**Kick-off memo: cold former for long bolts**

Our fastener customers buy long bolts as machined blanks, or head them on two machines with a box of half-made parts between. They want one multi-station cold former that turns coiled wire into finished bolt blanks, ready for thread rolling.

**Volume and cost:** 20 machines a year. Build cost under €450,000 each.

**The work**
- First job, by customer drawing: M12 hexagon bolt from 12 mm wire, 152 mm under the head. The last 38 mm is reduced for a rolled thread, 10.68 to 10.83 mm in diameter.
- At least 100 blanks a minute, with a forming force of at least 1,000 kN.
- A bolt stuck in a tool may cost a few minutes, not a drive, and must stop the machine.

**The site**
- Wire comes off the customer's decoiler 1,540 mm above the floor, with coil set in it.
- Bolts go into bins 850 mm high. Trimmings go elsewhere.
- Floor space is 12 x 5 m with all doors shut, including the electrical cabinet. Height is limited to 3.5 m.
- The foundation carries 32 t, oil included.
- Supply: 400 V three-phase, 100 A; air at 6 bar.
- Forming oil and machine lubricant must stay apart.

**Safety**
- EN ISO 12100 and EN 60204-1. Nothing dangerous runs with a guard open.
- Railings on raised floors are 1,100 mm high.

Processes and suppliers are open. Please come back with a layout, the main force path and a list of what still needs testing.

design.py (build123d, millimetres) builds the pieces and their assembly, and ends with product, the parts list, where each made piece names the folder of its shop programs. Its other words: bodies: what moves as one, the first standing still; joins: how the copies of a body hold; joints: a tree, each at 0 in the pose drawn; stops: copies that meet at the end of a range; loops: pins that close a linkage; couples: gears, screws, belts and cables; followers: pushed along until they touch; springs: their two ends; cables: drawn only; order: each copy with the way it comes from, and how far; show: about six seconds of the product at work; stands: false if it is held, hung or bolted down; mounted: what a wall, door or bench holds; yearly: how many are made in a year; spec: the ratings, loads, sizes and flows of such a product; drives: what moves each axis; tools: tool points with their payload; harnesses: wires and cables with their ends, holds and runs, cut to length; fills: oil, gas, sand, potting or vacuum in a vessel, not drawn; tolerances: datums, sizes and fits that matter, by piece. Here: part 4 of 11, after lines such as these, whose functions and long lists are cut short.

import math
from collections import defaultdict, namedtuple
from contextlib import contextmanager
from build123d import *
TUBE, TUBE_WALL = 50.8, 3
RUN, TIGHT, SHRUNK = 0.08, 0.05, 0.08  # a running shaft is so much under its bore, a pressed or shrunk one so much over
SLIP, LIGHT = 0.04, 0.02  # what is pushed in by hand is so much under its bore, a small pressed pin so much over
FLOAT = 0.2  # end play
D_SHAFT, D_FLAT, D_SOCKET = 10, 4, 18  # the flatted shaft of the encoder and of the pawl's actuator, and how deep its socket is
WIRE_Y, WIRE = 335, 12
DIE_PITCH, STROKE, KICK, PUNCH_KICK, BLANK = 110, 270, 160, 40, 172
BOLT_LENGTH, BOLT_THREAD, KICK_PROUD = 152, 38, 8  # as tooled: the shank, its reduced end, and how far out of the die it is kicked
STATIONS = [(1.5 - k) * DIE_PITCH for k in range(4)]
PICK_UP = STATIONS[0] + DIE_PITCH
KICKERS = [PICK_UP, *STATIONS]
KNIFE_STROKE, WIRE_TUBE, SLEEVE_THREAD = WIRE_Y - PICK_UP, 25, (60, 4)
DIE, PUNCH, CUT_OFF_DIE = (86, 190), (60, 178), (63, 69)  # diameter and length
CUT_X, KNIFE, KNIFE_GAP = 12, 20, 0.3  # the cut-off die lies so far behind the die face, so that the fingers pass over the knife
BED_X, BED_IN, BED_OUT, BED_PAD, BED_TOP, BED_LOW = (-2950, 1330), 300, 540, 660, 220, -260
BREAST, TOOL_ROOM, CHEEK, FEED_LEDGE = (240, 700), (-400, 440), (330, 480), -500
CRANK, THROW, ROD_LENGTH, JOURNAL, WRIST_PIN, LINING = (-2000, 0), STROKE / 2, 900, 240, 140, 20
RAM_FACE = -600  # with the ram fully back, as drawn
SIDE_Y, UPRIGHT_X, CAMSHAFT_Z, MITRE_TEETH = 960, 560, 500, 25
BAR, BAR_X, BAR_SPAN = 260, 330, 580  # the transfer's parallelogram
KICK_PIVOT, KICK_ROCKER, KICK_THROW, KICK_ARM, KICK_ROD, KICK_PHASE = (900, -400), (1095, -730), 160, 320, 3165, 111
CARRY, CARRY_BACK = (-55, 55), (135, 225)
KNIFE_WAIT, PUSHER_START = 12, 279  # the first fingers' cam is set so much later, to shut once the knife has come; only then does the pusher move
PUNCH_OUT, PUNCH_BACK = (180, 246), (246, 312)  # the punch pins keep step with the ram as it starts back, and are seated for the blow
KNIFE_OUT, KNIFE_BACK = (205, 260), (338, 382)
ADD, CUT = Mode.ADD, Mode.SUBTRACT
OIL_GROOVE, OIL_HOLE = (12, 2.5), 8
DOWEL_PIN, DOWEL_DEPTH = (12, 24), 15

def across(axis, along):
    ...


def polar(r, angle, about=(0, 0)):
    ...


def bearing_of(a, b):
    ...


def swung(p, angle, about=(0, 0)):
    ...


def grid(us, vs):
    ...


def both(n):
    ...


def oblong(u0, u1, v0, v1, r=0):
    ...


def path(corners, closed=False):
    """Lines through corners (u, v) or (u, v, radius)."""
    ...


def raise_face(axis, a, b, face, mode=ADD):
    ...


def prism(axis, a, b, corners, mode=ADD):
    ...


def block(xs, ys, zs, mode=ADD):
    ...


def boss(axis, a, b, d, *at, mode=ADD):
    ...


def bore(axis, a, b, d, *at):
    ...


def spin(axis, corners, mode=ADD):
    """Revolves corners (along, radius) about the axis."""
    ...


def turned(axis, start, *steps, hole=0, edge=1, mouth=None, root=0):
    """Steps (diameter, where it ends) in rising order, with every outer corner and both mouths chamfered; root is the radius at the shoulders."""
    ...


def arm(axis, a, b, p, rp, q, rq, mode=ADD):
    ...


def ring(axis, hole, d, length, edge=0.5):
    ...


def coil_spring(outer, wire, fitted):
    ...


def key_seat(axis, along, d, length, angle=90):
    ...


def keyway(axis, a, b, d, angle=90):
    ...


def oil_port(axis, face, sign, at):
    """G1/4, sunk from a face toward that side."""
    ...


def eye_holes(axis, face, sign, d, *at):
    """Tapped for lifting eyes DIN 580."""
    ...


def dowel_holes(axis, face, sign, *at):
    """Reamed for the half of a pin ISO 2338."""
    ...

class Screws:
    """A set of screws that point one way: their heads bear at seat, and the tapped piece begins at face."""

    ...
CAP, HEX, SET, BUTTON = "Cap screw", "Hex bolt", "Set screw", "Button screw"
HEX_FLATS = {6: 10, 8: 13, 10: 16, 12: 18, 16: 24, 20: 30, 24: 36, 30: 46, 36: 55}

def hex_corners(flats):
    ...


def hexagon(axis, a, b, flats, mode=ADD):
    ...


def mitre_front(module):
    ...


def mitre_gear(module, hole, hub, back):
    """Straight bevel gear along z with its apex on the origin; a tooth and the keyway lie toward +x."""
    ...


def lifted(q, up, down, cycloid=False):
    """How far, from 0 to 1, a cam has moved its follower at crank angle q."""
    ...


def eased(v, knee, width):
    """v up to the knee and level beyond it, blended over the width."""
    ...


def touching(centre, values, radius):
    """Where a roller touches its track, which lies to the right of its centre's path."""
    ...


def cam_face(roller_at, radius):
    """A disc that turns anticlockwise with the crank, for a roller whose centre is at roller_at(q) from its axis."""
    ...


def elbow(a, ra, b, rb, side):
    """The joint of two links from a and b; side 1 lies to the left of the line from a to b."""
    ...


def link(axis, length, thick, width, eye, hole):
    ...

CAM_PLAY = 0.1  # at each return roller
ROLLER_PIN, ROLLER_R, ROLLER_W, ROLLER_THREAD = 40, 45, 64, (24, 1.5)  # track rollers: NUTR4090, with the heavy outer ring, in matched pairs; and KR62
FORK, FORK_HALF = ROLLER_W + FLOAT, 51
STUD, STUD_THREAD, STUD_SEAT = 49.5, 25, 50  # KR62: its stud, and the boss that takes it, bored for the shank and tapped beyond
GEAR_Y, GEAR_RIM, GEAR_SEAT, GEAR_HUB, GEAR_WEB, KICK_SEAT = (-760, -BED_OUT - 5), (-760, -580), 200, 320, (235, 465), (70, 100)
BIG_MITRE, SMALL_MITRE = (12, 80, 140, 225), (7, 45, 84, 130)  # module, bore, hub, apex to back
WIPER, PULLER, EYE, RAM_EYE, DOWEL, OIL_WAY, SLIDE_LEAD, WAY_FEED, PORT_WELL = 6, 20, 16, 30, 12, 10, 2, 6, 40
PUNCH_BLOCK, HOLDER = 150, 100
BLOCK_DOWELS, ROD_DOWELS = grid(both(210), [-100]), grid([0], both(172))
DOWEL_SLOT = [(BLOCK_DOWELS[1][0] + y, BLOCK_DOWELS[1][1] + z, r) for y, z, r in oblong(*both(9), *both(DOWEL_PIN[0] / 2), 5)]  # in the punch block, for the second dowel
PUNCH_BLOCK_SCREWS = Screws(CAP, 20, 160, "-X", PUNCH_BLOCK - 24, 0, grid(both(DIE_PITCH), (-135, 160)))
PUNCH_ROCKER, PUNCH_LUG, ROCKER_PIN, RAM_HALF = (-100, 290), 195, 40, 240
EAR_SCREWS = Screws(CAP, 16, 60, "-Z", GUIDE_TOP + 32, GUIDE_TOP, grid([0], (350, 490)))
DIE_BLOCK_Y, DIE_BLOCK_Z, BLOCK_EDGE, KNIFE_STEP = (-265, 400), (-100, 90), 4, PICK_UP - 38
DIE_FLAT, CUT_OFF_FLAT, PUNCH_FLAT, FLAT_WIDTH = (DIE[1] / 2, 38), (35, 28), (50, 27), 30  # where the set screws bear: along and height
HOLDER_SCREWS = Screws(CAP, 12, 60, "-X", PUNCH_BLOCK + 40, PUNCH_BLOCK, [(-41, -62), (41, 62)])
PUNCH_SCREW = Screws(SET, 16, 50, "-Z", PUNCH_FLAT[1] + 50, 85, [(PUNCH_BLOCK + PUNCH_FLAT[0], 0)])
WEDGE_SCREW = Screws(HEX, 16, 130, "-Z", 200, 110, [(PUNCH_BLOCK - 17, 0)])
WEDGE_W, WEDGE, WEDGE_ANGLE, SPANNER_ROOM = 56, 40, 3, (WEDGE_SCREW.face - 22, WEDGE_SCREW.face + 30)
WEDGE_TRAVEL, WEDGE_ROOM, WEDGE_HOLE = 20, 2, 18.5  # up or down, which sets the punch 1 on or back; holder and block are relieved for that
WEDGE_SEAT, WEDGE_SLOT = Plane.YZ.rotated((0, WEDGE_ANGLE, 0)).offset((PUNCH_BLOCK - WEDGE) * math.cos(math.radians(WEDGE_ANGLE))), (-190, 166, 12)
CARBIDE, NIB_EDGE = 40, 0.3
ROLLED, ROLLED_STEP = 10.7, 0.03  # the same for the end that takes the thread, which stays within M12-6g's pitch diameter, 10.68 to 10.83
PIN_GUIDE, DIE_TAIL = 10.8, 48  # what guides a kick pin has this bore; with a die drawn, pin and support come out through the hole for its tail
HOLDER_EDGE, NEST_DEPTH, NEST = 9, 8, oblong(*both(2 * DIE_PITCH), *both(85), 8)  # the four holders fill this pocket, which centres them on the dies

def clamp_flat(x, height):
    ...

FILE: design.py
def make_punch_block():
    with BuildPart() as holder:
        block((0, PUNCH_BLOCK + NEST_DEPTH), both(235), (-170, 200))
        chamfer(holder.edges().filter_by(Axis.X), BLOCK_EDGE)
        prism("X", PUNCH_BLOCK, PUNCH_BLOCK + NEST_DEPTH, NEST, CUT)
        for y in STATIONS:
            with BuildSketch(WEDGE_SEAT) as slot:
                add(Face(path(oblong(y - WEDGE_W / 2, y + WEDGE_W / 2, *WEDGE_SLOT), True)))
            extrude(slot.sketch, 2 * WEDGE, dir=WEDGE_SEAT.z_dir, mode=CUT)
        block((PUNCH_BLOCK - WEDGE, PUNCH_BLOCK + NEST_DEPTH), both(235), SPANNER_ROOM, CUT)  # at the lock nuts
        eye_holes("Z", 200, -1, EYE, (PUNCH_BLOCK / 2, 0))
        bore("X", 0, PUNCH_BLOCK, 16, *grid(STATIONS, [0]))
        bore("X", PUNCH_BLOCK - WEDGE_ROOM, PUNCH_BLOCK, PUNCH[0] + WEDGE_ROOM, *grid(STATIONS, [0]))
        PUNCH_BLOCK_SCREWS.clear(24 + NEST_DEPTH)
        dowel_holes("X", 0, 1, BLOCK_DOWELS[0])
        prism("X", 0, DOWEL_DEPTH, DOWEL_SLOT, CUT)  # one dowel places the block, the other only keeps it level
        with Locations(*[(0, y, 0) for y in STATIONS]):
            HOLDER_SCREWS.tap()
            bore("Z", WEDGE_SLOT[1] - WEDGE_SLOT[2], WEDGE_SCREW.seat, WEDGE_HOLE, *WEDGE_SCREW.at)
    return holder.part


def make_punch_wedge():
    with BuildPart() as wedge:  # punch and punch pin both seat on it; drawn up it makes good a regrind, let down it backs the punch off its die
        block((0, PUNCH_BLOCK), both((WEDGE_W - FLOAT) / 2), (-90, WEDGE_SCREW.face))
        split(bisect_by=WEDGE_SEAT)
        arm("X", 0, PUNCH_BLOCK, (0, -WEDGE_TRAVEL), 8.5, (0, WEDGE_TRAVEL), 8.5, CUT)
        WEDGE_SCREW.tap(68)
    return wedge.part


def make_punch_holder():
    with BuildPart() as holder:
        block((PUNCH_BLOCK, PUNCH_BLOCK + HOLDER), both((DIE_PITCH - LIGHT) / 2), both(85 - LIGHT))
        chamfer(holder.edges().filter_by(Axis.X), HOLDER_EDGE)
        bore("X", PUNCH_BLOCK, PUNCH_BLOCK + HOLDER, PUNCH[0])
        block((PUNCH_BLOCK, PUNCH_BLOCK + WEDGE_ROOM), both(PUNCH[0] / 2 + 1), both(HOLDER), CUT)
        HOLDER_SCREWS.clear(HOLDER)
        PUNCH_SCREW.tap()
    return holder.part


def punch_body(length=PUNCH[1]):
    turned("X", 0, (PUNCH[0] - SLIP, length), edge=2)
    bore("X", 0, length, PUNCH_BORE)
    bore("X", 0, PIN_SPRING[1], PIN_CHAMBER)
    clamp_flat(*PUNCH_FLAT)


PUNCH_BORE, PIN_CHAMBER, PIN_SPRING = 12.1, 34, (15, 125)  # the spring lies in the punch, from the pin's collar to the chamber's floor
CONE_DEPTH, HEAD_DEPTH, TRIM_DEPTH = 16, 6, 20
TRIM_LENGTH = PUNCH[1] + 1.3  # cold, its edge stops 0.7 short of the die, of which play and a warm ram take 0.4; the kick pin pushes the head on through it


def make_coning_punch():
    with BuildPart() as punch:
        punch_body()
        spin("X", [(PUNCH[1] - CONE_DEPTH, 0), (PUNCH[1] - CONE_DEPTH, PUNCH_BORE / 2), (PUNCH[1], 8.2), (PUNCH[1], 0)], CUT)
    return punch.part


def make_heading_punch():
    with BuildPart() as punch:
        punch_body()
        spin("X", [(PUNCH[1] - HEAD_DEPTH, 0), (PUNCH[1] - HEAD_DEPTH, 10.2, 1), (PUNCH[1], 10.7), (PUNCH[1], 0)], CUT)
    return punch.part


def make_trimming_punch():
    with BuildPart() as punch:
        punch_body(TRIM_LENGTH)
        prism("X", TRIM_LENGTH - TRIM_DEPTH, TRIM_LENGTH, [(*corner, 0.6) for corner in hex_corners(HEX_FLATS[WIRE])], CUT)
        spin("X", [(TRIM_LENGTH, 11), (TRIM_LENGTH - 11, PUNCH[0] / 2), (TRIM_LENGTH, PUNCH[0] / 2)], CUT)  # the bevel of its edge bursts the ring at the corners
    return punch.part


# ---------------------------------------------------------------- punch knock-out

PUNCH_SWING = math.degrees(math.asin(PUNCH_KICK / 2 / PUNCH_ROCKER[1]))
PUNCH_NOSE, PUNCH_ROLLER, SAFETY_ARM = 20, (-145, 70), (45, 95)
PIN_LASH = 1.2  # behind the seated pins, so that the blow never reaches the rocker, even with a wedge let right down
PIN_TAIL_X, SAFETY_ARM_Y, SAFETY_HEEL = PUNCH_ROCKER[0] - PUNCH_KICK / 2 + PUNCH_NOSE + PIN_LASH, (-15 - STUD_SEAT, -15), (0, 110)
SAFETY_BOLTS, SAFETY_NECK, SAFETY_NECK_Z = Screws(HEX, 12, 85, "-Z", SAFETY_HEEL[1], SAFETY_ARM[0], grid((15, 48), [sum(SAFETY_ARM_Y) / 2])), 7, (-63, -55)
SENSOR_FACE, SENSOR_SHELF, SENSOR_THREAD = 410, 12, (12, 1)
BOLT_SENSOR = (RAM_FACE + PUNCH_ROCKER[0] + 22, SAFETY_BOLTS.at[0][1])  # with the ram back it finds the head of a safety bolt, or stops the machine
# Springs of shot-peened valve spring wire: outside, wire, active coils, free length
PIN_COIL, KICK_COIL, SUPPORT_COIL, GRIP_COIL = (26, 2.8, 18, 145), (36, 4, 47, 555), (42, 2.5, 9, 190), (44, 5, 9, 150)
PUNCH_LEVER_X, PUNCH_LEVER_HUB, PUNCH_LEVER, PUNCH_EAR = -570, 110 - FLOAT, (420, 430), 65
CAM_BAR_X, CAM_BAR_W, CROWN_R, CROWN_Y = (-870, -535), 26, 420, 10
CAM_BAR_Z, CAM_BAR_TOP = PUNCH_ROCKER[1] + swung(PUNCH_ROLLER, -PUNCH_SWING)[1] + 31, 450
CAM_BAR_SCREWS = Screws(CAP, 12, 60, "-Z", CAM_BAR_TOP + 40, CAM_BAR_TOP, grid([PUNCH_LEVER_X + x for x in both(12)], [0]))
LEVER_ROLLER = polar(131, 64, (SIDE_Y, 0))
CROWN, CAM_BAR_DROP = (CROWN_Y, CAM_BAR_Z + CROWN_R), swung(PUNCH_ROLLER, -PUNCH_SWING)[1] - swung(PUNCH_ROLLER, PUNCH_SWING)[1]
LEVER_SWING = 180 - math.degrees(math.asin((CROWN[1] - CAM_BAR_DROP - PUNCH_LEVER[1]) / math.dist(CROWN, PUNCH_LEVER))) - bearing_of(PUNCH_LEVER, CROWN)
LEVER_SIDES = [PUNCH_LEVER_X + x for x in both(STUD_SEAT / 2)]
LEVER_TIES = 300, 100
PUNCH_CAM_X = (LEVER_SIDES[1] + 2, LEVER_SIDES[1] + 30)
PUNCH_CAM_HUB = (PUNCH_CAM_X[0], PUNCH_CAM_X[0] + 100)
PUNCH_CAM_KEY = (sum(PUNCH_CAM_HUB) / 2, 90, 90, 90)
PUNCH_CAM_SCREW = Screws(SET, 12, 20, "-Z", 70, 70, [(PUNCH_CAM_HUB[1] - 26, 0)])  # it bears on the key


def punch_pin(depth):
    with BuildPart() as pin:  # its collar seats on the wedge and takes the blow; the rocker pushes its tail
        turned("X", PIN_TAIL_X - PUNCH_BLOCK, (16 - RUN, 1), edge=0.5)
        turned("X", 0, (PIN_CHAMBER - 1, PIN_SPRING[0]), (PUNCH_BORE - RUN, PUNCH[1] - depth), edge=0.5, root=3)
    return pin.part


def make_coning_pin():
    return punch_pin(CONE_DEPTH)


def make_punch_pin():
    return punch_pin(HEAD_DEPTH)


def make_punch_pin_spring():
    return coil_spring(*PIN_COIL[:2], PIN_SPRING[1] - PIN_SPRING[0])


def make_punch_rocker():
    half = PUNCH_LUG - FLOAT
    with BuildPart() as rocker:
        boss("Y", -half, half, 74)
        for y in STATIONS:
            arm("Y", y - 15, y + 15, (0, 0), 40, (0, -PUNCH_ROCKER[1]), 14)
            boss("Y", y - 15, y + 15, 2 * PUNCH_NOSE, (0, -PUNCH_ROCKER[1]))
        prism("Y", *SAFETY_ARM_Y, [(-38, 0), (38, -10), (64, 10), (64, 45), (-38, 45)])
        bore("Y", -half, half, 42)
        for side in (-1, 1):
            bore("Y", side * (half - 30), side * half, 50)
        SAFETY_BOLTS.tap()
    return rocker.part


def make_punch_rocker_pin():
    with BuildPart() as pin:
        turned("Y", -RAM_HALF, (ROCKER_PIN + TIGHT, -PUNCH_LUG), (ROCKER_PIN - RUN, RAM_HALF))
    return pin.part


def make_safety_arm():
    tail, (low, high), (step, top) = PUNCH_ROLLER[0] - 25, SAFETY_ARM, SAFETY_HEEL
    with BuildPart() as lever:  # an overload tips it over the edge of its seat and breaks the two bolts
        prism("Y", *SAFETY_ARM_Y, [(tail, low, 6), (64, low, 6), (64, top, 3), (step, top, 3), (step - 25, high, 15), (tail, high, 6)])
        bore("Y", *SAFETY_ARM_Y, ROLLER_THREAD[0], PUNCH_ROLLER)
        SAFETY_BOLTS.clear()
    return lever.part


def make_safety_bolt():
    with BuildPart() as bolt:  # the necks break at 15 kN on the pins, well before arm, roller or cam suffer
        turned("Z", -SAFETY_BOLTS.length, (SAFETY_BOLTS.d, 0))
        hexagon("Z", 0, 7.5, HEX_FLATS[SAFETY_BOLTS.d])
        spin("Z", oblong(*SAFETY_NECK_Z, SAFETY_NECK / 2, SAFETY_BOLTS.d), CUT)
    return bolt.part


def make_punch_cam_bar():
    half = CAM_BAR_W / 2
    near, middle, far = [(y, CROWN[1] - math.sqrt(CROWN_R ** 2 - (y - CROWN_Y) ** 2)) for y in (-half, 0, half)]
    with BuildPart() as bar:  # the ram's roller runs along it over the whole stroke; crowned, as it tilts with its lever
        with BuildSketch(across("X", CAM_BAR_X[0])):
            with BuildLine():
                ThreePointArc(near, middle, far)
                Polyline(far, (half, CAM_BAR_TOP), (-half, CAM_BAR_TOP), near)
            make_face()
        extrude(amount=CAM_BAR_X[1] - CAM_BAR_X[0])
        block(CAM_BAR_X, (BOLT_SENSOR[1] - half, 0), (CAM_BAR_TOP - SENSOR_SHELF, CAM_BAR_TOP))
        bore("Z", CAM_BAR_Z, CAM_BAR_TOP, SENSOR_THREAD[0], BOLT_SENSOR)
        CAM_BAR_SCREWS.tap()
    return bar.part


def make_punch_lever():
    (y, z), tip = PUNCH_LEVER, CAM_BAR_SCREWS
    hub = [PUNCH_LEVER_X + x for x in both(PUNCH_LEVER_HUB / 2)]
    with BuildPart() as lever:
        prism("X", *LEVER_SIDES, [(-22, tip.face), (40, tip.face), (y, z - 60), (y, z + 62), (40, tip.seat), (-22, tip.seat)])
        arm("X", *LEVER_SIDES, PUNCH_LEVER, 65, LEVER_ROLLER, 27)
        boss("X", *hub, 90, PUNCH_LEVER)
        bore("X", *hub, 50, PUNCH_LEVER)
        bore("X", *LEVER_SIDES, ROLLER_THREAD[0], LEVER_ROLLER)
        bore("X", *LEVER_SIDES, 8, *grid(LEVER_TIES, [tip.seat - 22]))  # for the ties of the sensor's cable
        CAM_BAR_SCREWS.clear()
    return lever.part


def make_punch_lever_bearing():
    (y, z), feet = PUNCH_LEVER, EAR_SCREWS
    half = [(88, feet.face), (88, feet.seat), (46, feet.seat, 10), (46, z + 46, 40)]
    with BuildPart() as bearing:
        prism("X", *both(PUNCH_EAR / 2), [(y + s * c[0], *c[1:]) for s in (1, -1) for c in half[::s]])
        bore("X", *both(PUNCH_EAR / 2), ROCKER_PIN, PUNCH_LEVER)
        feet.clear()
    return bearing.part


def make_punch_cam():
    def roller_at(q):
        y, z = swung(LEVER_ROLLER, LEVER_SWING * lifted(q, PUNCH_OUT, PUNCH_BACK), PUNCH_LEVER)
        return y - SIDE_Y, z

    with BuildPart() as cam:
        add(keyed_cam("X", PUNCH_CAM_X, PUNCH_CAM_HUB, 2 * PUNCH_CAM_SCREW.face, PUNCH_CAM_KEY[1], cam_face(roller_at, 31)))
        PUNCH_CAM_SCREW.tap()
    return cam.part


def make_bolt_sensor():
    with BuildPart() as sensor:
        turned("Z", SENSOR_FACE - CAM_BAR_TOP, (SENSOR_THREAD[0], 17), edge=0.5)
        hexagon("Z", 0, 4, 17)
    return sensor.part


# ---------------------------------------------------------------- die knock-out

KICK_NOSE, KICK_ROLLER, KICK_FORK = 30, polar(200, -12), 146
PUSH_GAP, PUSH = 0.5, KNIFE + 1.5  # the pusher waits just behind the knife, and has a short track of its own
STRIKER_W, STRIKER_X, KNUCKLE, KNUCKLE_D = 50.8, (-8, 44), (14, 262), 44
STRIKER_ROOM = [(STRIKER_X[0], 400), (STRIKER_X[0], 296, 9), (1, 286), (1, 262, 9), (17, 249, 9), (80, 266), (80, 400)]
# The knock-out's breaking screw, class 12.9: tightened to 65 kN, it doesn't lift under a kick of 34 kN, and it breaks at 54 kN on the pin
BREAK_SCREW = Screws(CAP, 12, 60, "-X", STRIKER_X[1] - 14, STRIKER_X[0], [(0, 335)])
STRIKER_EYE = (1070, 400, -140)  # a second bolt sensor looks along behind the strikers, and stops the machine if one has folded back
KICK_SWING, PUSH_SWING = (math.degrees(math.asin(lift / -KICK_PIVOT[1])) for lift in (KICK / 2, PUSH))
KICK_ROOM = (STATIONS[-1] - DIE_PITCH / 2, CHEEK[0])
SLEEVE_X, SLEEVE_NOSE, SLEEVE_TAIL, SLEEVE_SLOT, NUT_D, NUT_HEAD, NUT_NECK = (507, 785), 30, 30, (10, 6), 90, 28, (76, 70)
PIN_HEAD, PIN_STUD, ANVIL, KICK_STEM = (24, 20), 14, (36, 40), 22  # diameter and length of the pin's head, and of the rod's
PLUNGER, PLUNGER_BORE, PLUNGER_END, STEM_THREAD, STEM_STUD = (44, 250), 38, 35, 12, 18
SUPPORT, SUPPORT_FLANGE, SUPPORT_STOP = (30, 45), (46, 8), 367
ROD_NOSE = SLEEVE_X[0] - KICK / 2  # as drawn the rods are half way out
TRACK_TURN, TRACK_PIN, TRACK_WIDTH, CROSS_PINS = 30, polar(215, 73), 63, KICKERS[::2]
TRACK_SEAT, TOE_END, TOE_SLOT = 155, -40, 7
TRACK_EYE, CROSS_PIN, WASHER, PIN_THREAD = (35, 70), 25, 8, 8
TRIM_KICK, TRIM_TIME = 6, (177, 195)  # the last station's first short kick, and its crank angles
TRACK_SCREW = Screws(CAP, 20, 70, "-X", TRACK_SEAT + 30, TRACK_SEAT, [(0, 0)])
TRACK_PIN_SCREW = Screws(SET, 12, 20, "-Z", TRACK_PIN[1] + (TRACK_EYE[0] - SLIP) / 2 + 20, TRACK_PIN[1] + 38, [(TRACK_PIN[0], 0)])
KICK_ROD_Y, KICK_ARM_Y = GEAR_Y[0] - 15, (GEAR_Y[0], GEAR_Y[0] + 240)
ARM_SHRINK = 0.1  # the arm goes on hot, and its seat alone holds 35 kN m; four dies kicked together take 25, so its key only sets the timing


def kick_pins(q):
    pin = polar(KICK_THROW, KICK_PHASE - q, CRANK)
    return pin, elbow(pin, KICK_ROD, KICK_ROCKER, KICK_ARM, -1)


KICK_ARM_WAY = bearing_of(KICK_ROCKER, kick_pins(0)[1])
ROCKER_KEY = (sum(KICK_ARM_Y) / 2, 110, 90, KICK_ARM_WAY - TRACK_TURN)
ROCKING = [bearing_of(KICK_ROCKER, kick_pins(q)[1]) - KICK_ARM_WAY for q in range(360)]


def kick_swing(rock, trim=0, stroke=BOLT_LENGTH + KICK_PROUD):
    """Of a kick lever, with the rocker turned so far from where it is drawn. Whatever the stroke, its forward end stays."""
    share, (start, end) = 2 * trim / stroke, [ROCKING[q] for q in TRIM_TIME]
    waiting = (1 - math.cos(math.pi * min(max((rock - end) / (start - end), 0), 1))) / 2
    back = eased(rock / -min(ROCKING), 1 - share, 1.2) + share * waiting + 1
    return KICK_SWING * (1 - back * stroke / KICK)


def pusher_swing(rock):
    """The same for the pusher's lever, which starts from rest."""
    def lift(turned_by):
        on = max(ROCKING[PUSHER_START] - turned_by, 0)
        return on - eased(on, 1.2, 2.4)

    return PUSH_SWING * lift(rock) / lift(min(ROCKING))


def kick_roller_at(rock, swing):
    """In the frame of the tracks."""
    x, z = swung(KICK_ROLLER, swing(rock))
    return swung((KICK_PIVOT[0] + x - KICK_ROCKER[0], KICK_PIVOT[1] + z - KICK_ROCKER[1]), -rock - TRACK_TURN)


def kick_pin(tip, *steps):
    """With its lever upright, its tip lies so far behind the die face."""
    with BuildPart() as pin:
        turned("X", tip + ANVIL[1] - ROD_NOSE, *steps, (PIN_THREAD, PIN_STUD), edge=0.4)
        spin("X", oblong(0, 3, 3, PIN_THREAD / 2), CUT)  # thread relief DIN 76
    return pin.part


def make_pusher_pin():
    return kick_pin(CUT_X + PUSH_GAP, (PIN_GUIDE - RUN, 0))


def make_reducing_kick_pin():
    return kick_pin(KICK / 2 - KICK_PROUD, (ROLLED - RUN, -PIN_HEAD[1]), (PIN_HEAD[0], 0))


def make_pin_support():
    with BuildPart() as support:  # it waits half way along the pin's free length, and rides on with the head
        turned("X", -SUPPORT[1], (SUPPORT[0], -SUPPORT_FLANGE[1]), (SUPPORT_FLANGE[0] - RUN, 0), hole=PIN_GUIDE, edge=0.5)
    return support.part


SUPPORT_SPRING = (BREAST[0] - FLOAT, SUPPORT_STOP - SUPPORT_FLANGE[1])


def make_support_spring():
    return coil_spring(*SUPPORT_COIL[:2], SUPPORT_SPRING[1] - SUPPORT_SPRING[0])


STEM_LENGTH = KICK_PIVOT[0] - KICK_NOSE - PLUNGER_END - ROD_NOSE


def make_kick_rod():
    with BuildPart() as rod:  # its head seats on the sleeve
        turned("X", -ANVIL[1], (ANVIL[0], 0), (KICK_STEM - RUN, STEM_LENGTH), (STEM_THREAD, STEM_LENGTH + STEM_STUD))
        spin("X", oblong(STEM_LENGTH, STEM_LENGTH + 4, 4.7, STEM_THREAD / 2), CUT)  # thread relief DIN 76
        bore("X", -ANVIL[1], PIN_STUD + 6 - ANVIL[1], PIN_THREAD)
    return rod.part


def make_kick_plunger():
    with BuildPart() as plunger:  # it guides the rod's tail in the sleeve, and houses the spring
        turned("X", -PLUNGER[1], (PLUNGER[0] - RUN, 0))
        bore("X", -PLUNGER[1], -PLUNGER_END, PLUNGER_BORE)
        bore("X", -PLUNGER_END, 0, STEM_THREAD)
        bore("Z", *both(PLUNGER[0]), OIL_WAY, (-PLUNGER_END - 15, 0))  # for air, oil and a tommy bar
    return plunger.part


def make_kick_sleeve():
    length, (width, depth) = SLEEVE_X[1] - SLEEVE_X[0], SLEEVE_SLOT
    with BuildPart() as sleeve:  # it sets the depth of the die, 25 to 152, and takes the load
        turned("X", 0, (SLEEVE_THREAD[0], length), edge=2)
        bore("X", 0, SLEEVE_NOSE, KICK_STEM)
        bore("X", SLEEVE_NOSE, length, PLUNGER[0])
        block((length - depth, length), both(width / 2), both(SLEEVE_THREAD[0]), CUT)  # for a slit tube spanner
    return sleeve.part


def make_sleeve_nut():
    with BuildPart() as nut:  # its neck reaches into the bed, so that it locks the sleeve at any depth
        turned("X", -NUT_NECK[1], (NUT_NECK[0], 0), (NUT_D, NUT_HEAD), hole=SLEEVE_THREAD[0])
        with Locations(*[Rot(60 * k, 0, 0) for k in range(6)]):
            bore("Y", NUT_D / 2 - 7, NUT_D / 2, 8, (NUT_HEAD / 2, 0))  # for a pin spanner DIN 1810 B
    return nut.part


KICK_SPRING = (SLEEVE_X[0] + SLEEVE_NOSE, ROD_NOSE + STEM_LENGTH)


def make_kick_spring():
    return coil_spring(*KICK_COIL[:2], KICK_SPRING[1] - KICK_SPRING[0])


KICK_LEVER_WAY = ("+Z", "+X", "+Z", "+X"), (15, 30, 85, 600)  # off its track, clear of its plunger, and out


def make_kick_lever():
    with BuildPart() as lever:
        boss("Y", *both((DIE_PITCH - FLOAT) / 2), 144)
        arm("Y", *both(STRIKER_W / 2), (0, 0), 62, (STRIKER_X[0], 215), 45)
        prism("Y", *both(STRIKER_W / 2), [(-50, 150), (35, 150), (50, 225, 30), (50, 358), (-44, 358, 8), (-62, 250, 60)])
        arm("Y", *both(FORK_HALF), (0, 0), 62, KICK_ROLLER, 33)
        prism("Y", *both(STRIKER_W), STRIKER_ROOM, CUT)
        block((KICK_FORK, 2 * KICK_FORK), both(FORK / 2), both(100), CUT)
        prism("Y", *both(TRACK_WIDTH / 2 + 4), [(70, -35), (130, -40), (175, -62), (240, -72), (240, -120), (50, -120), (50, -55)], CUT)  # the track passes here
        bore("Y", *both(FORK_HALF), ROLLER_PIN, KICK_ROLLER)
        bore("Y", *both(STRIKER_W), KNUCKLE_D, KNUCKLE)
        bore("Y", *both(DIE_PITCH), 105)
        BREAK_SCREW.tap(STRIKER_W)  # right through, so that a broken end can be wound out
    return lever.part


def make_kick_striker():
    (seat, back), nose = STRIKER_X, -KICK_PIVOT[1]
    with BuildPart() as striker:  # if its screw breaks it folds back on its knuckle, and the lever swings on under the plunger
        prism("Y", *both(STRIKER_W / 2), [(2, KNUCKLE[1]), (26, KNUCKLE[1]), (26, 292, 7), (back, 312, 10), (back, nose + KICK_NOSE, 25), (0, nose + KICK_NOSE),
                                          (seat, nose), (seat, 346), (seat + 1, 343), (seat + 1, 300), (2, 289, 7)])
        boss("Y", *both(STRIKER_W / 2), 2 * KICK_NOSE, (0, nose))
        boss("Y", *both(STRIKER_W / 2), KNUCKLE_D - FLOAT, KNUCKLE)
        corners = striker.edges().filter_by(Axis.Y)
        fillet([corners.sort_by_distance((x, 0, z))[0] for x, z in ((seat, nose - KICK_NOSE), (2, 280), (26, 280))], 1)
        BREAK_SCREW.clear(back - BREAK_SCREW.seat)
    return striker.part


def make_roller_pin():
    with BuildPart() as pin:
        turned("Z", -FORK_HALF, (ROLLER_PIN - LIGHT, ROLLER_W / 2 + 1), (ROLLER_PIN + TIGHT, FORK_HALF))
    return pin.part


def make_kick_lever_shaft():
    with BuildPart() as shaft:
        turned("Y", -CHEEK[1], (90 + TIGHT, -CHEEK[0]), (90 - RUN, CHEEK[1]), edge=2)
    return shaft.part


def kick_track(swing):
    """Tracks are tools, cut for shanks in steps of 12.7. A pair of taper packings at the slotted toe tilts one by up to 3 degrees, for the lengths between."""
    curve = touching(lambda rock: kick_roller_at(rock, swing), range(round(min(ROCKING)) - 1, round(max(ROCKING)) + 3), ROLLER_R)
    under, over = TRACK_SEAT, TRACK_SCREW.seat
    with BuildPart() as track:
        with BuildSketch(across("Y", TRACK_WIDTH / 2)):
            with BuildLine():
                Spline(*curve)
                add(path([curve[-1], (over, 28, 10), (over, TOE_END), (under, TOE_END), (under, 50, 15), (15, 165, 10), (15, 240), curve[0]]))
            make_face()
        extrude(amount=TRACK_WIDTH)
        bore("Y", *both(TRACK_WIDTH), TRACK_EYE[0], TRACK_PIN)
        arm("X", under, over, (0, 0), TRACK_SCREW.hole / 2, (0, -TOE_SLOT), TRACK_SCREW.hole / 2, CUT)
    return track.part


def make_kick_track():
    return kick_track(kick_swing)


def make_trimming_track():
    return kick_track(lambda rock: kick_swing(rock, TRIM_KICK))


def make_pusher_track():
    return kick_track(pusher_swing)


def make_track_carrier():
    y0, y1, tracks = KICK_ROOM[0] + FLOAT, KICK_ROOM[1] - FLOAT, [(0, y, 0) for y in KICKERS]
    with BuildPart() as carrier:
        arm("Y", y0, y1, (0, 0), 95, TRACK_PIN, 38)
        with Locations(*tracks):
            block(both(300), both(TRACK_WIDTH / 2 + 5), both(300), CUT)
        boss("Y", y0, y1, TRACK_EYE[1], TRACK_PIN)
        with Locations(*tracks):
            block(both(300), both((TRACK_WIDTH + FLOAT) / 2), both(300), CUT)
        boss("Y", y0, y1, 200)
        prism("Y", y0, y1, [(50, -80), (TRACK_SEAT, TOE_END), (TRACK_SEAT, 35), (60, 70)])
        bore("Y", y0, y1, 120)
        bore("Y", y0, y1, TRACK_EYE[0], TRACK_PIN)
        bore("Z", *both(100), CROSS_PIN, *grid([0], CROSS_PINS))
        with Locations(*tracks):
            TRACK_SCREW.tap()
        TRACK_PIN_SCREW.tap()
    return carrier.part


def make_track_pin():
    with BuildPart() as pin:
        turned("Y", KICK_ROOM[0] + 1, (TRACK_EYE[0] - SLIP, KICK_ROOM[1] - 1))
        bore("Y", KICK_ROOM[0] + 1, KICK_ROOM[0] + 26, TRACK_PIN_SCREW.d)  # for a puller: with the rocker right back, it is drawn through the cheek's window
    return pin.part


def make_cross_pin():
    with BuildPart() as pin:
        turned("Z", -90, (CROSS_PIN + LIGHT, 90), edge=1.5)  # m6
    return pin.part


def make_rocker_shaft():
    with BuildPart() as shaft:
        turned("Y", KICK_ARM_Y[0], (110 + ARM_SHRINK, KICK_ARM_Y[1]), (120 - RUN, CHEEK[1]), edge=2)
        key_seat("Y", *ROCKER_KEY)
        bore("Z", *both(100), CROSS_PIN, *grid([0], CROSS_PINS))
    return shaft.part


def make_rocker_arm():
    with BuildPart() as lever:
        arm("Y", KICK_ARM_Y[0], KICK_ARM_Y[0] + 55, (0, 0), 90, (KICK_ARM, 0), 58)
        boss("Y", *KICK_ARM_Y, 190)
        boss("Y", KICK_ARM_Y[0], KICK_ARM_Y[0] + 95, 126, (KICK_ARM, 0))
        bore("Y", *KICK_ARM_Y, 110)
        keyway("Y", *KICK_ARM_Y, 110, 0)
        bore("Y", *KICK_ARM_Y, 70, (KICK_ARM, 0))
    return lever.part


def make_kick_crank_pin():
    with BuildPart() as pin:
        turned("Z", -95, (70 + TIGHT, 0), (95, 15), (70 - RUN, 15 + TUBE + FLOAT))
        KICK_PIN_SCREW.tap()
    return pin.part


KICK_PIN_SCREW = Screws(HEX, 24, 80, "-Z", 15 + TUBE + FLOAT + WASHER, 15 + TUBE + FLOAT, [(0, 0)])


def make_kick_drive_rod():
    return link("Y", KICK_ROD, TUBE, 90, 140, 85)


# ---------------------------------------------------------------- side shaft and cut-off

KNIFE_X, KNIFE_ROD, KNIFE_HEAD, CAM_REACH, CAM_W, RETURN_CAM_W = CUT_X - KNIFE / 2, 90, 130, 190, 60, 28
KNIFE_FACES, KNIFE_HALF = (CUT_X - KNIFE_GAP - KNIFE, CUT_X - KNIFE_GAP), 32
KNIFE_Y = WIRE_Y - KNIFE_STROKE / 2  # as drawn it is half way back
KNIFE_NOSE, KNIFE_HEEL = KNIFE_Y + 93, KNIFE_Y + 162  # at the pick-up place the whole knife stands out of the bushes: unscrewed, it lifts off and frees the cut-off die
KNIFE_LEDGE, KNIFE_TONGUE = CUT_X - 1, 22  # the back and the top of the rod's nose
YOKE_X, YOKE_BLOCK, YOKE_JOURNAL = (KNIFE_X + FORK_HALF, KNIFE_X + FORK_HALF + 31), 140, 112
YOKE_WINDOW, YOKE_TOP = (YOKE_BLOCK / 2 + KNIFE_STROKE / 2 + 12, (YOKE_BLOCK + RUN) / 2), 105
RETURN_CAM_X, KNIFE_ROLLER, KNIFE_SEAT, KNIFE_FORK = YOKE_X[1] + 2, SIDE_Y - CAM_REACH, 75, ROLLER_R + 4
KNIFE_CAMS = [(KNIFE_X - CAM_W / 2, KNIFE_X + CAM_W / 2), (RETURN_CAM_X, RETURN_CAM_X + RETURN_CAM_W)]
KNIFE_SCREWS = Screws(CAP, 10, 25, "+X", KNIFE_FACES[0] - 10, KNIFE_FACES[0], grid((KNIFE_NOSE + 18, KNIFE_NOSE + 50), [0]))
YOKE_SCREWS = Screws(CAP, 12, 60, "-X", YOKE_X[1], YOKE_X[0], grid([KNIFE_ROLLER - 62], both(20)))
BRACKETS, BRACKET_W, BRACKET_PORT = (-1680, -200, 250), 120, 86
BRACKET_SCREWS = Screws(CAP, 20, 70, "-Y", BED_PAD + 40, BED_PAD, grid(both(32), both(122)))
CAM_SEAT = (BRACKETS[1] + BRACKET_W / 2 + FLOAT, BRACKETS[2] - BRACKET_W / 2 - FLOAT)
SLEEVE_FLANGE, SLEEVE_L = 15, 32.2
SLEEVE_BOLT = Screws(HEX, 24, 80, "-Z", SLEEVE_FLANGE + SLEEVE_L + WASHER, 0, [(0, 0)])
SIDE_KEYS = [(CRANK[0] + 174, 80, 90, 0), (-70, 100, 90, 90), (138, 100, 90, 90), (UPRIGHT_X - 100, 45, 40, 90)]


def knife_shift(q):
    return KNIFE_STROKE * (0.5 - lifted(q, KNIFE_OUT, KNIFE_BACK))


def make_big_mitre():
    return mitre_gear(*BIG_MITRE)


def make_small_mitre():
    return mitre_gear(*SMALL_MITRE)


def make_side_shaft():
    with BuildPart() as shaft:
        turned("X", CRANK[0] + mitre_front(12), (80 + TIGHT, CRANK[0] + BIG_MITRE[3]), (90 - RUN, CAM_SEAT[0]), (100 + TIGHT, KNIFE_X + CAM_W / 2), (YOKE_JOURNAL - RUN, RETURN_CAM_X),
               (100 + TIGHT, CAM_SEAT[1]), (90 - RUN, UPRIGHT_X - SMALL_MITRE[3]), (45 + TIGHT, UPRIGHT_X - mitre_front(7)))
        for seat in (*SIDE_KEYS, PUNCH_CAM_KEY):
            key_seat("X", *seat)
    return shaft.part


def make_shaft_bracket():
    with BuildPart() as bracket:
        prism("Y", BED_PAD, BED_PAD + 40, oblong(*both(BRACKET_W / 2), *both(150), 15))
        prism("X", *both(35), [(BED_PAD, -98), (SIDE_Y, -70), (SIDE_Y, 70), (BED_PAD, 98)])
        boss("X", *both(BRACKET_W / 2), 160, (SIDE_Y, 0))
        boss("Z", 0, BRACKET_PORT, 36, (0, SIDE_Y))
        bore("X", *both(BRACKET_W / 2), 105, (SIDE_Y, 0))
        bore("Z", 0, BRACKET_PORT, OIL_HOLE, (0, SIDE_Y))
        oil_port("Z", BRACKET_PORT, -1, (0, SIDE_Y))
        BRACKET_SCREWS.clear()
    return bracket.part

def keyed_cam(axis, disc, hub, hub_d, hole, face, key_angle=90):
    with BuildPart() as cam:
        raise_face(axis, *disc, face)
        boss(axis, *hub, hub_d)
        bore(axis, *hub, hole)
        keyway(axis, *hub, hole, key_angle)
    return cam.part


def make_cut_off_cam():
    return keyed_cam("X", KNIFE_CAMS[0], (CAM_SEAT[0], KNIFE_CAMS[0][1]), 150, 100, cam_face(lambda q: (knife_shift(q) - CAM_REACH, 0), ROLLER_R))


def make_return_cam():
    return keyed_cam("X", KNIFE_CAMS[1], (RETURN_CAM_X, CAM_SEAT[1]), 150, 100, cam_face(lambda q: (knife_shift(q) + CAM_REACH, 0), 31 + CAM_PLAY))


def knife_rod_blank():
    boss("Y", KNIFE_NOSE, KNIFE_ROLLER, KNIFE_ROD - RUN, (KNIFE_X, 0))
    boss("Y", KNIFE_ROLLER - KNIFE_SEAT, KNIFE_ROLLER + 38, KNIFE_HEAD, (KNIFE_X, 0))


def make_knife_rod():
    nose, head = (KNIFE_NOSE, KNIFE_HEEL), (KNIFE_ROLLER - KNIFE_SEAT, SIDE_Y)
    with BuildPart() as rod:  # the knife lies on a ledge of its nose, and butts on the shoulder
        knife_rod_blank()
        block((KNIFE_LEDGE, KNIFE_ROD), nose, both(KNIFE_ROD), CUT)
        block((KNIFE_FACES[0], KNIFE_ROD), nose, (-KNIFE_HALF, KNIFE_ROD), CUT)
        block(both(KNIFE_ROD), nose, (KNIFE_TONGUE, KNIFE_ROD), CUT)
        with Locations((KNIFE_X, 0, 0)):
            block(both(FORK / 2), (KNIFE_ROLLER - KNIFE_FORK, head[1]), both(KNIFE_HEAD), CUT)
            for side in (-1, 1):
                block((side * FORK_HALF, side * KNIFE_HEAD), head, both(KNIFE_HEAD), CUT)
        bore("X", *both(KNIFE_HEAD), ROLLER_PIN, (KNIFE_ROLLER, 0))
        KNIFE_SCREWS.clear(KNIFE_ROD / 2)
        YOKE_SCREWS.tap()
    return rod.part


def make_knife():
    tip = KNIFE_Y - KNIFE_HALF
    with BuildPart() as knife:
        prism("X", *KNIFE_FACES, [(tip, -KNIFE_HALF, KNIFE_HALF - 1), (KNIFE_HEEL, -KNIFE_HALF, 2), (KNIFE_HEEL, KNIFE_HALF, 2), (tip, KNIFE_HALF, KNIFE_HALF - 1)])
        bore("X", *KNIFE_FACES, CARBIDE, (KNIFE_Y, 0))
        KNIFE_SCREWS.tap(KNIFE)
    return knife.part


def make_knife_yoke():
    near, roller, (half, high) = KNIFE_ROLLER - KNIFE_SEAT, SIDE_Y + CAM_REACH, YOKE_WINDOW
    side = [(near, 40, 0), (SIDE_Y - 135, YOKE_TOP, 40), (SIDE_Y + 135, YOKE_TOP, 40), (roller + 38, 40, 20)]
    with BuildPart() as yoke:  # it is closed round the block, which keeps the knife upright both ways
        prism("X", *YOKE_X, side + [(y, -z, r) for y, z, r in side[::-1]])
        boss("X", YOKE_X[1] - STUD_SEAT, YOKE_X[0], 56, (roller, 0))
        prism("X", *YOKE_X, oblong(SIDE_Y - half, SIDE_Y + half, -high, high, 11), CUT)
        bore("X", YOKE_X[1] - STUD_SEAT, YOKE_X[1], ROLLER_THREAD[0], (roller, 0))
        bore("Z", 0, YOKE_TOP, OIL_WAY, (sum(YOKE_X) / 2, SIDE_Y))
        YOKE_SCREWS.clear()
    return yoke.part


def make_yoke_block():
    span = KNIFE_CAMS[0][1] + FLOAT, RETURN_CAM_X - FLOAT
    with BuildPart() as slide:  # the side shaft turns in it, between the two cams
        prism("X", *span, oblong(*both(YOKE_BLOCK / 2), *both(YOKE_BLOCK / 2), 4))
        bore("X", *span, YOKE_JOURNAL)
        bore("Z", 0, YOKE_BLOCK, OIL_HOLE, (sum(YOKE_X) / 2, 0))
    return slide.part


def make_pin_sleeve():
    with BuildPart() as sleeve:
        turned("Z", 0, (66, SLEEVE_FLANGE), (ROLLER_PIN - SLIP, SLEEVE_FLANGE + SLEEVE_L), hole=24.5, edge=0.5)
    return sleeve.part


def make_pin_washer():
    return ring("Z", 24.5, 86, WASHER)


# ---------------------------------------------------------------- transfer

HEAD_Y = (PICK_UP + STATIONS[-1]) / 2  # as drawn the head is half way across
GRIPS = [y + DIE_PITCH / 2 for y in STATIONS]
BARS = (HEAD_Y - BAR_SPAN / 2, HEAD_Y + BAR_SPAN / 2)
HEAD_X, HEAD_Z, HEAD_BACK, LINK_Y, LINK_Z = BAR_X - BAR, (260, 340), 60, 430, 290
BAR_THICK, BAR_WEB, LINK_EAR, TRANSFER_SWING = 25, ((70 - BAR, -70), both(10)), LINK_Y - 42, math.degrees(math.asin(DIE_PITCH / 2 / BAR))
SHELF, LID = (SMALL_MITRE[3] + FLOAT, 195), (315, CAMSHAFT_Z - SMALL_MITRE[3] - FLOAT)
LEVER_Z, LEVER_ARM, LINK_THREAD, LID_PORT = (230, 230 + STUD_SEAT), 160, 20, (UPRIGHT_X - 115, SIDE_Y)
LEVER_TIPS = [polar(LEVER_ARM, angle) for angle in (45, -45 - math.degrees(CAM_PLAY / LEVER_ARM))]
CAM_BOX_SCREWS = Screws(CAP, 20, 70, "-Y", BED_PAD + 40, BED_PAD, grid((370, 620), (85, -50)))
CAM_LID_SCREWS = Screws(CAP, 16, 60, "-Z", LID[1] - 20, LID[0], grid((360, 495, 630), [BED_PAD + 35]))
OUTRIGGER = (SIDE_Y - SMALL_MITRE[3] - FLOAT - 50, SIDE_Y - SMALL_MITRE[3] - FLOAT)
OUTRIGGER_SCREWS = Screws(CAP, 12, 60, "-Z", LID[1] + 25, LID[1], grid((UPRIGHT_X - 66, UPRIGHT_X + 66), [sum(OUTRIGGER) / 2]))
STAND_SCREWS = Screws(CAP, 20, 70, "-Z", BED_TOP + 35, BED_TOP, grid((440, 665), (HEAD_Y - 220, HEAD_Y + 220)))
FINGER_PIVOT, FINGER_MODULE, FINGER_TEETH, FINGER_X = (21.5, 72), 1.5, 22, -25  # the fingers work 10 to 29 from the dies, wholly on the bolt's reduced end
FINGER_SWING, FINGER_LASH = 82.5, 2.5  # empty fingers shut so far past the work: gripping, the rack stands off its cam, and spring and air squeeze with 85 N a side
GRIPPER_FRONT, HEAD_FACE = FINGER_X - 32, FINGER_X + 32
SPINDLE, SPINDLE_FLAT, RACK_W, RACK_TOP, RACK_TAB, GRIP_PORT = 10, 4.2, 19.05, 140, ((4, 21.5), both(7), 26), HEAD_Z[1] + 9
SPINDLE_JOURNAL, RACK_GAPS, RACK_PLAY = 12, range(-1, 8), 0.06
ROD_RING, PISTON_RING, CORD = (32, 200), (46, 392), 3  # O-rings ISO 3601: bore and height
GRIPPER_TOP, RING_LEAD_IN = 405, (2.5, 20)  # length and angle, ISO 3601-2
FINGER_R = FINGER_MODULE * FINGER_TEETH / 2
PLUNGER_STROKE, PLUNGER_TOP, GRIP_SPRING, GRIP_BORE_END, AIR_PORT = FINGER_R * math.radians(FINGER_SWING), 500, (260, 380), 108, 5
GRIPPER_SCREWS = Screws(CAP, 12, 60, "+X", HEAD_FACE - 40, HEAD_FACE, grid(both(37), [sum(HEAD_Z) / 2]))
ROCKER, CAMSHAFT = (380, 520), (UPRIGHT_X, CAMSHAFT_Z)
ROCKER_ROLLER = elbow(ROCKER, 150, CAMSHAFT, 101, 1)
SHOE_X, SHOE_BAR, SHOE_NOSE, SHOE_TAB = FINGER_X + 3, (6, 22), 8, 14
SHOE_SCREWS = Screws(CAP, 8, 20, "-Z", 39, 30, grid(both(12), [0]))
ENCODER_SHAFT_SCREW = Screws(SET, 8, 8, "-Z", D_FLAT + 8, 31.5, [(0, BARS[0] - 33)])
FINGER_BLADE, FINGER_HUB = 4.3, 16
BLADE_STEP = (RACK_W - FINGER_BLADE) / 3
FINGER_GAPS = [(-RACK_W / 2 + k * BLADE_STEP + FINGER_BLADE, -RACK_W / 2 + (k + 2) * BLADE_STEP) for k in (0, 2)]
FINGER_CAM_SCREW = Screws(SET, 12, 20, "-Z", 45 - RUN / 2, 45, [(0, 60)])
CAMSHAFT_KEY, CARRY_CAM, FINGER_CAM = (SIDE_Y - 100, 45, 40), (27, 53), (18, 44)
UPRIGHT_KEYS = [(100, 45, 40, 0), (sum(LEVER_Z) / 2, 60, 50, 0), (CAMSHAFT_Z - 100, 45, 40, 270)]


def transfer_swing(q):
    return math.degrees(math.asin(DIE_PITCH * (lifted(q, CARRY, CARRY_BACK, True) - 0.5) / BAR))


def make_cam_box():
    with BuildPart() as box:
        block((330, 660), (BED_PAD, BED_PAD + 40), (-90, SHELF[0]))
        block((330, 660), (BED_PAD, BED_PAD + 70), (SHELF[0], LID[0]))
        prism("Z", *SHELF, CAM_BOX_PLAN)
        prism("X", 480, 510, [(BED_PAD, -90), (BED_PAD + 40, -90), (SIDE_Y - 120, SHELF[0]), (BED_PAD, SHELF[0])])
        bore("Z", *SHELF, 60, (UPRIGHT_X, SIDE_Y))
        bore("Z", *SHELF, 40, (BAR_X, SIDE_Y))
        CAM_BOX_SCREWS.clear()
        CAM_LID_SCREWS.tap()
    return box.part


CAM_BOX_PLAN = [(330, BED_PAD), (660, BED_PAD), (660, 800, 50), (620, SIDE_Y + 60, 50), (285, SIDE_Y + 60, 45), (285, 880, 50), (330, 760, 50)]


def make_cam_box_lid():
    with BuildPart() as lid:
        prism("Z", *LID, CAM_BOX_PLAN)
        bore("Z", *LID, 60, (UPRIGHT_X, SIDE_Y))
        bore("Z", *LID, 40, (BAR_X, SIDE_Y))
        CAM_LID_SCREWS.clear(20)
        OUTRIGGER_SCREWS.tap()
        oil_port("Z", LID[1], -1, LID_PORT)  # it drips on the cams, and on down to the mitres
        bore("Z", *LID, WAY_FEED, LID_PORT)
    return lid.part


def make_camshaft_bearing():
    half = [(80, LID[1]), (80, LID[1] + 25), (46, LID[1] + 25, 10), (46, CAMSHAFT_Z + 46, 45)]
    with BuildPart() as bearing:
        prism("Y", *OUTRIGGER, [(UPRIGHT_X + s * c[0], *c[1:]) for s in (1, -1) for c in half[::s]])
        bore("Y", *OUTRIGGER, 60, CAMSHAFT)
        OUTRIGGER_SCREWS.clear()
    return bearing.part


def make_upright_shaft():
    with BuildPart() as shaft:
        turned("Z", mitre_front(7), (45 + TIGHT, SMALL_MITRE[3]), (50 - RUN, SHELF[1] + 1), (69, UPRIGHT_KEYS[1][0] - CARRY_CAM[1]), (60 + TIGHT, LID[0] - 1), (50 - RUN, CAMSHAFT_Z - SMALL_MITRE[3]),
               (45 + TIGHT, CAMSHAFT_Z - mitre_front(7)))
        for seat in UPRIGHT_KEYS:
            key_seat("Z", *seat)
    return shaft.part


def make_carry_cam():
    """The second half of each way mirrors the first, so the same cam upside down draws the lever back."""
    face = cam_face(lambda q: polar(LEVER_ARM, 45 + transfer_swing(q), (BAR_X - UPRIGHT_X, 0)), 31)
    return keyed_cam("Z", CARRY_CAM, (0, CARRY_CAM[1]), 96, 60, face, 0)


def make_transfer_lever():
    web = (LEVER_Z[0] + 12, LEVER_Z[1] - 12)
    with BuildPart() as lever:
        for tip in ((-BAR, 0), *LEVER_TIPS):
            arm("Z", *web, (0, 0), 40, tip, 28)
        boss("Z", SHELF[1] + FLOAT, LID[0] - FLOAT, 84)
        boss("Z", *LEVER_Z, 50, *LEVER_TIPS)
        boss("Z", web[1], LINK_Z, 50, (-BAR, 0))
        bore("Z", SHELF[1], LID[0], 50)
        bore("Z", *LEVER_Z, ROLLER_THREAD[0], *LEVER_TIPS)
        bore("Z", web[0], LINK_Z, LINK_THREAD, (-BAR, 0))
    return lever.part


def make_transfer_lever_pin():
    with BuildPart() as pin:
        turned("Z", SHELF[0], (40 + TIGHT, SHELF[1]), (40 - RUN, LID[1]))
    return pin.part


def make_transfer_link():
    return link("Z", SIDE_Y - LINK_Y, 25 - FLOAT, 34, 54, 25)


def make_link_screw():
    with BuildPart() as screw:
        turned("Z", -27, (LINK_THREAD, 0), (25 - 0.05, 25), (36, 41), edge=0.5)
        hexagon("Z", 31, 41, 12, CUT)
    return screw.part


def make_transfer_stand():
    with BuildPart() as stand:
        block((380, BREAST[1] + 4), (BARS[0] - 25, BARS[1] + 25), (BED_TOP, BED_TOP + 35))
        block((380, 400), BARS, (BED_TOP, BED_TOP + 60))  # this kerb leads the cams' oil away from the dies, and back over the breast into its own sump
        for y, inward in zip(BARS, (1, -1)):
            prism("Y", y - 25, y + 25, [(380, BED_TOP), (680, BED_TOP), (615, 565, 55), (335, 565, 40), (335, 470, 40), (380, 410, 40)])
            arm("Z", *HEAD_Z, (BAR_X, y), 30, (410, y), 24)
            boss("Y", y, HEAD_Y - inward * 2 * DIE_PITCH, 76, ROCKER)
            bore("Z", *HEAD_Z, 30, (BAR_X, y))
        bore("Y", BARS[0] - 25, BARS[1] + 25, 60, CAMSHAFT)
        bore("Y", BARS[0] - 25, BARS[1] + 25, 40, ROCKER)
        STAND_SCREWS.clear()
        with Locations(ENCODER):
            ENCODER_SCREWS.tap()
    return stand.part


def make_swing_bar():
    low, high = HEAD_Z[0] - FLOAT / 2, HEAD_Z[1] + FLOAT / 2
    with BuildPart() as bar:  # an upper and a lower bar on one web
        for z in (low - BAR_THICK, high):
            arm("Z", z, z + BAR_THICK, (0, 0), 30, (-BAR, 0), 30)
        block(*BAR_WEB, (low, high))
        bore("Z", low - BAR_THICK, high + BAR_THICK, 36, (0, 0), (-BAR, 0))
    return bar.part


def make_bar_pin():
    with BuildPart() as pin:
        turned("Z", HEAD_Z[0] - BAR_THICK, (30 - RUN, HEAD_Z[0]), (30 + TIGHT, HEAD_Z[1]), (30 - RUN, HEAD_Z[1] + BAR_THICK))
    return pin.part


def make_transfer_head():
    with BuildPart() as head:
        prism("Z", *HEAD_Z, [(HEAD_FACE, GRIPS[-1] - 55), (HEAD_X - 30, BARS[0] - 32, 20), (HEAD_X + 32, BARS[0] - 32, 25), (HEAD_X + 32, BARS[0] + 45, 20), (HEAD_BACK, GRIPS[-1] - 20, 30),
                             (HEAD_BACK, GRIPS[0] + 20, 30), (HEAD_X + 32, BARS[1] - 45, 20), (HEAD_X + 32, LINK_Y + 30, 25), (HEAD_X - 30, LINK_Y + 30, 25), (HEAD_X - 30, BARS[1] + 32, 20), (HEAD_FACE, GRIPS[0] + 55)])
        block((0, 120), (LINK_EAR, LINK_Y + 30), (LINK_Z, HEAD_Z[1]), CUT)
        bore("Z", *HEAD_Z, 30, *grid([HEAD_X], BARS))
        bore("Z", *HEAD_Z, LINK_THREAD, (HEAD_X, LINK_Y))
        with Locations(*[(0, y, 0) for y in GRIPS]):
            GRIPPER_SCREWS.tap()
    return head.part


def ring_lead_ins():
    """The cone at the mouth of each O-ring's bore, as corners (height, radius)."""
    length, angle = RING_LEAD_IN
    return [[(top - length, 0), (top - length, d / 2), (top, d / 2 + length * math.tan(math.radians(angle))), (top, 0)] for d, top in ((PISTON_RING[0], GRIPPER_TOP), (ROD_RING[0], GRIP_SPRING[0]))]


def make_gripper_body():
    with BuildPart() as body:  # also the cylinder whose air shuts the fingers; their lug is on the punch's side, so that they work close to the dies
        block((GRIPPER_FRONT, HEAD_FACE), both(50), (RACK_TOP, GRIPPER_TOP))
        prism("X", GRIPPER_FRONT, FINGER_X - RACK_W / 2 - FLOAT, [(-50, RACK_TOP), (-36, FINGER_PIVOT[1] - 14, 10), (36, FINGER_PIVOT[1] - 14, 10), (50, RACK_TOP)])
        bore("Z", GRIP_BORE_END, GRIP_SPRING[0], ROD_RING[0], (FINGER_X, 0))
        bore("Z", GRIP_SPRING[0], GRIPPER_TOP, PISTON_RING[0], (FINGER_X, 0))
        for cone in ring_lead_ins():
            with BuildPart(mode=Mode.PRIVATE) as lead_in:
                spin("Z", cone)
            add(Pos(FINGER_X, 0, 0) * lead_in.part, mode=CUT)
        bore("X", GRIPPER_FRONT, FINGER_X, SPINDLE_JOURNAL, *grid(both(FINGER_PIVOT[0]), [FINGER_PIVOT[1]]))
        bore("X", FINGER_X, HEAD_FACE, AIR_PORT, (0, GRIP_PORT))  # M5
        GRIPPER_SCREWS.clear(GRIPPER_SCREWS.seat - GRIPPER_FRONT)
    return body.part


def plunger(low, high):
    turned("Z", low, (ROD_RING[0] - RUN, GRIP_SPRING[1]), (PISTON_RING[0] - RUN, high), edge=0.2)
    for seat, z in (ROD_RING, PISTON_RING):
        spin("Z", oblong(z - 2, z + 2, seat / 2 - 5 / 6 * CORD, seat), CUT)


def make_finger_rack():
    line, step, lean = FINGER_PIVOT[0] - FINGER_R, math.pi * FINGER_MODULE, math.tan(math.radians(20))
    teeth = [(line + h * FINGER_MODULE, FINGER_PIVOT[1] + k * step + s * (step / 4 + RACK_PLAY / 2 + h * FINGER_MODULE * lean))
             for k in RACK_GAPS for s, h in ((-1, 1), (-1, -1.25), (1, -1.25), (1, 1))]
    side = [(line + FINGER_MODULE, FINGER_PIVOT[1] - 8), *teeth, (line + FINGER_MODULE, RACK_TOP + 1)]
    with BuildPart() as rack:
        plunger(RACK_TOP, PLUNGER_TOP - RACK_TAB[2])
        prism("X", *both(RACK_W / 2), side + [(-y, z) for y, z in side[::-1]])
        block(*RACK_TAB[:2], (PLUNGER_TOP - RACK_TAB[2], PLUNGER_TOP))  # off centre, so that only its own shoe meets it
    return rack.part


def o_ring(seat):
    with BuildPart() as seal:  # squeezed by a sixth
        Torus(seat / 2 - 5 / 12 * CORD, CORD / 2)
    return seal.part


def make_rod_o_ring():
    return o_ring(ROD_RING[0])


def make_piston_o_ring():
    return o_ring(PISTON_RING[0])


def make_grip_spring():
    return coil_spring(*GRIP_COIL[:2], GRIP_SPRING[1] - GRIP_SPRING[0])
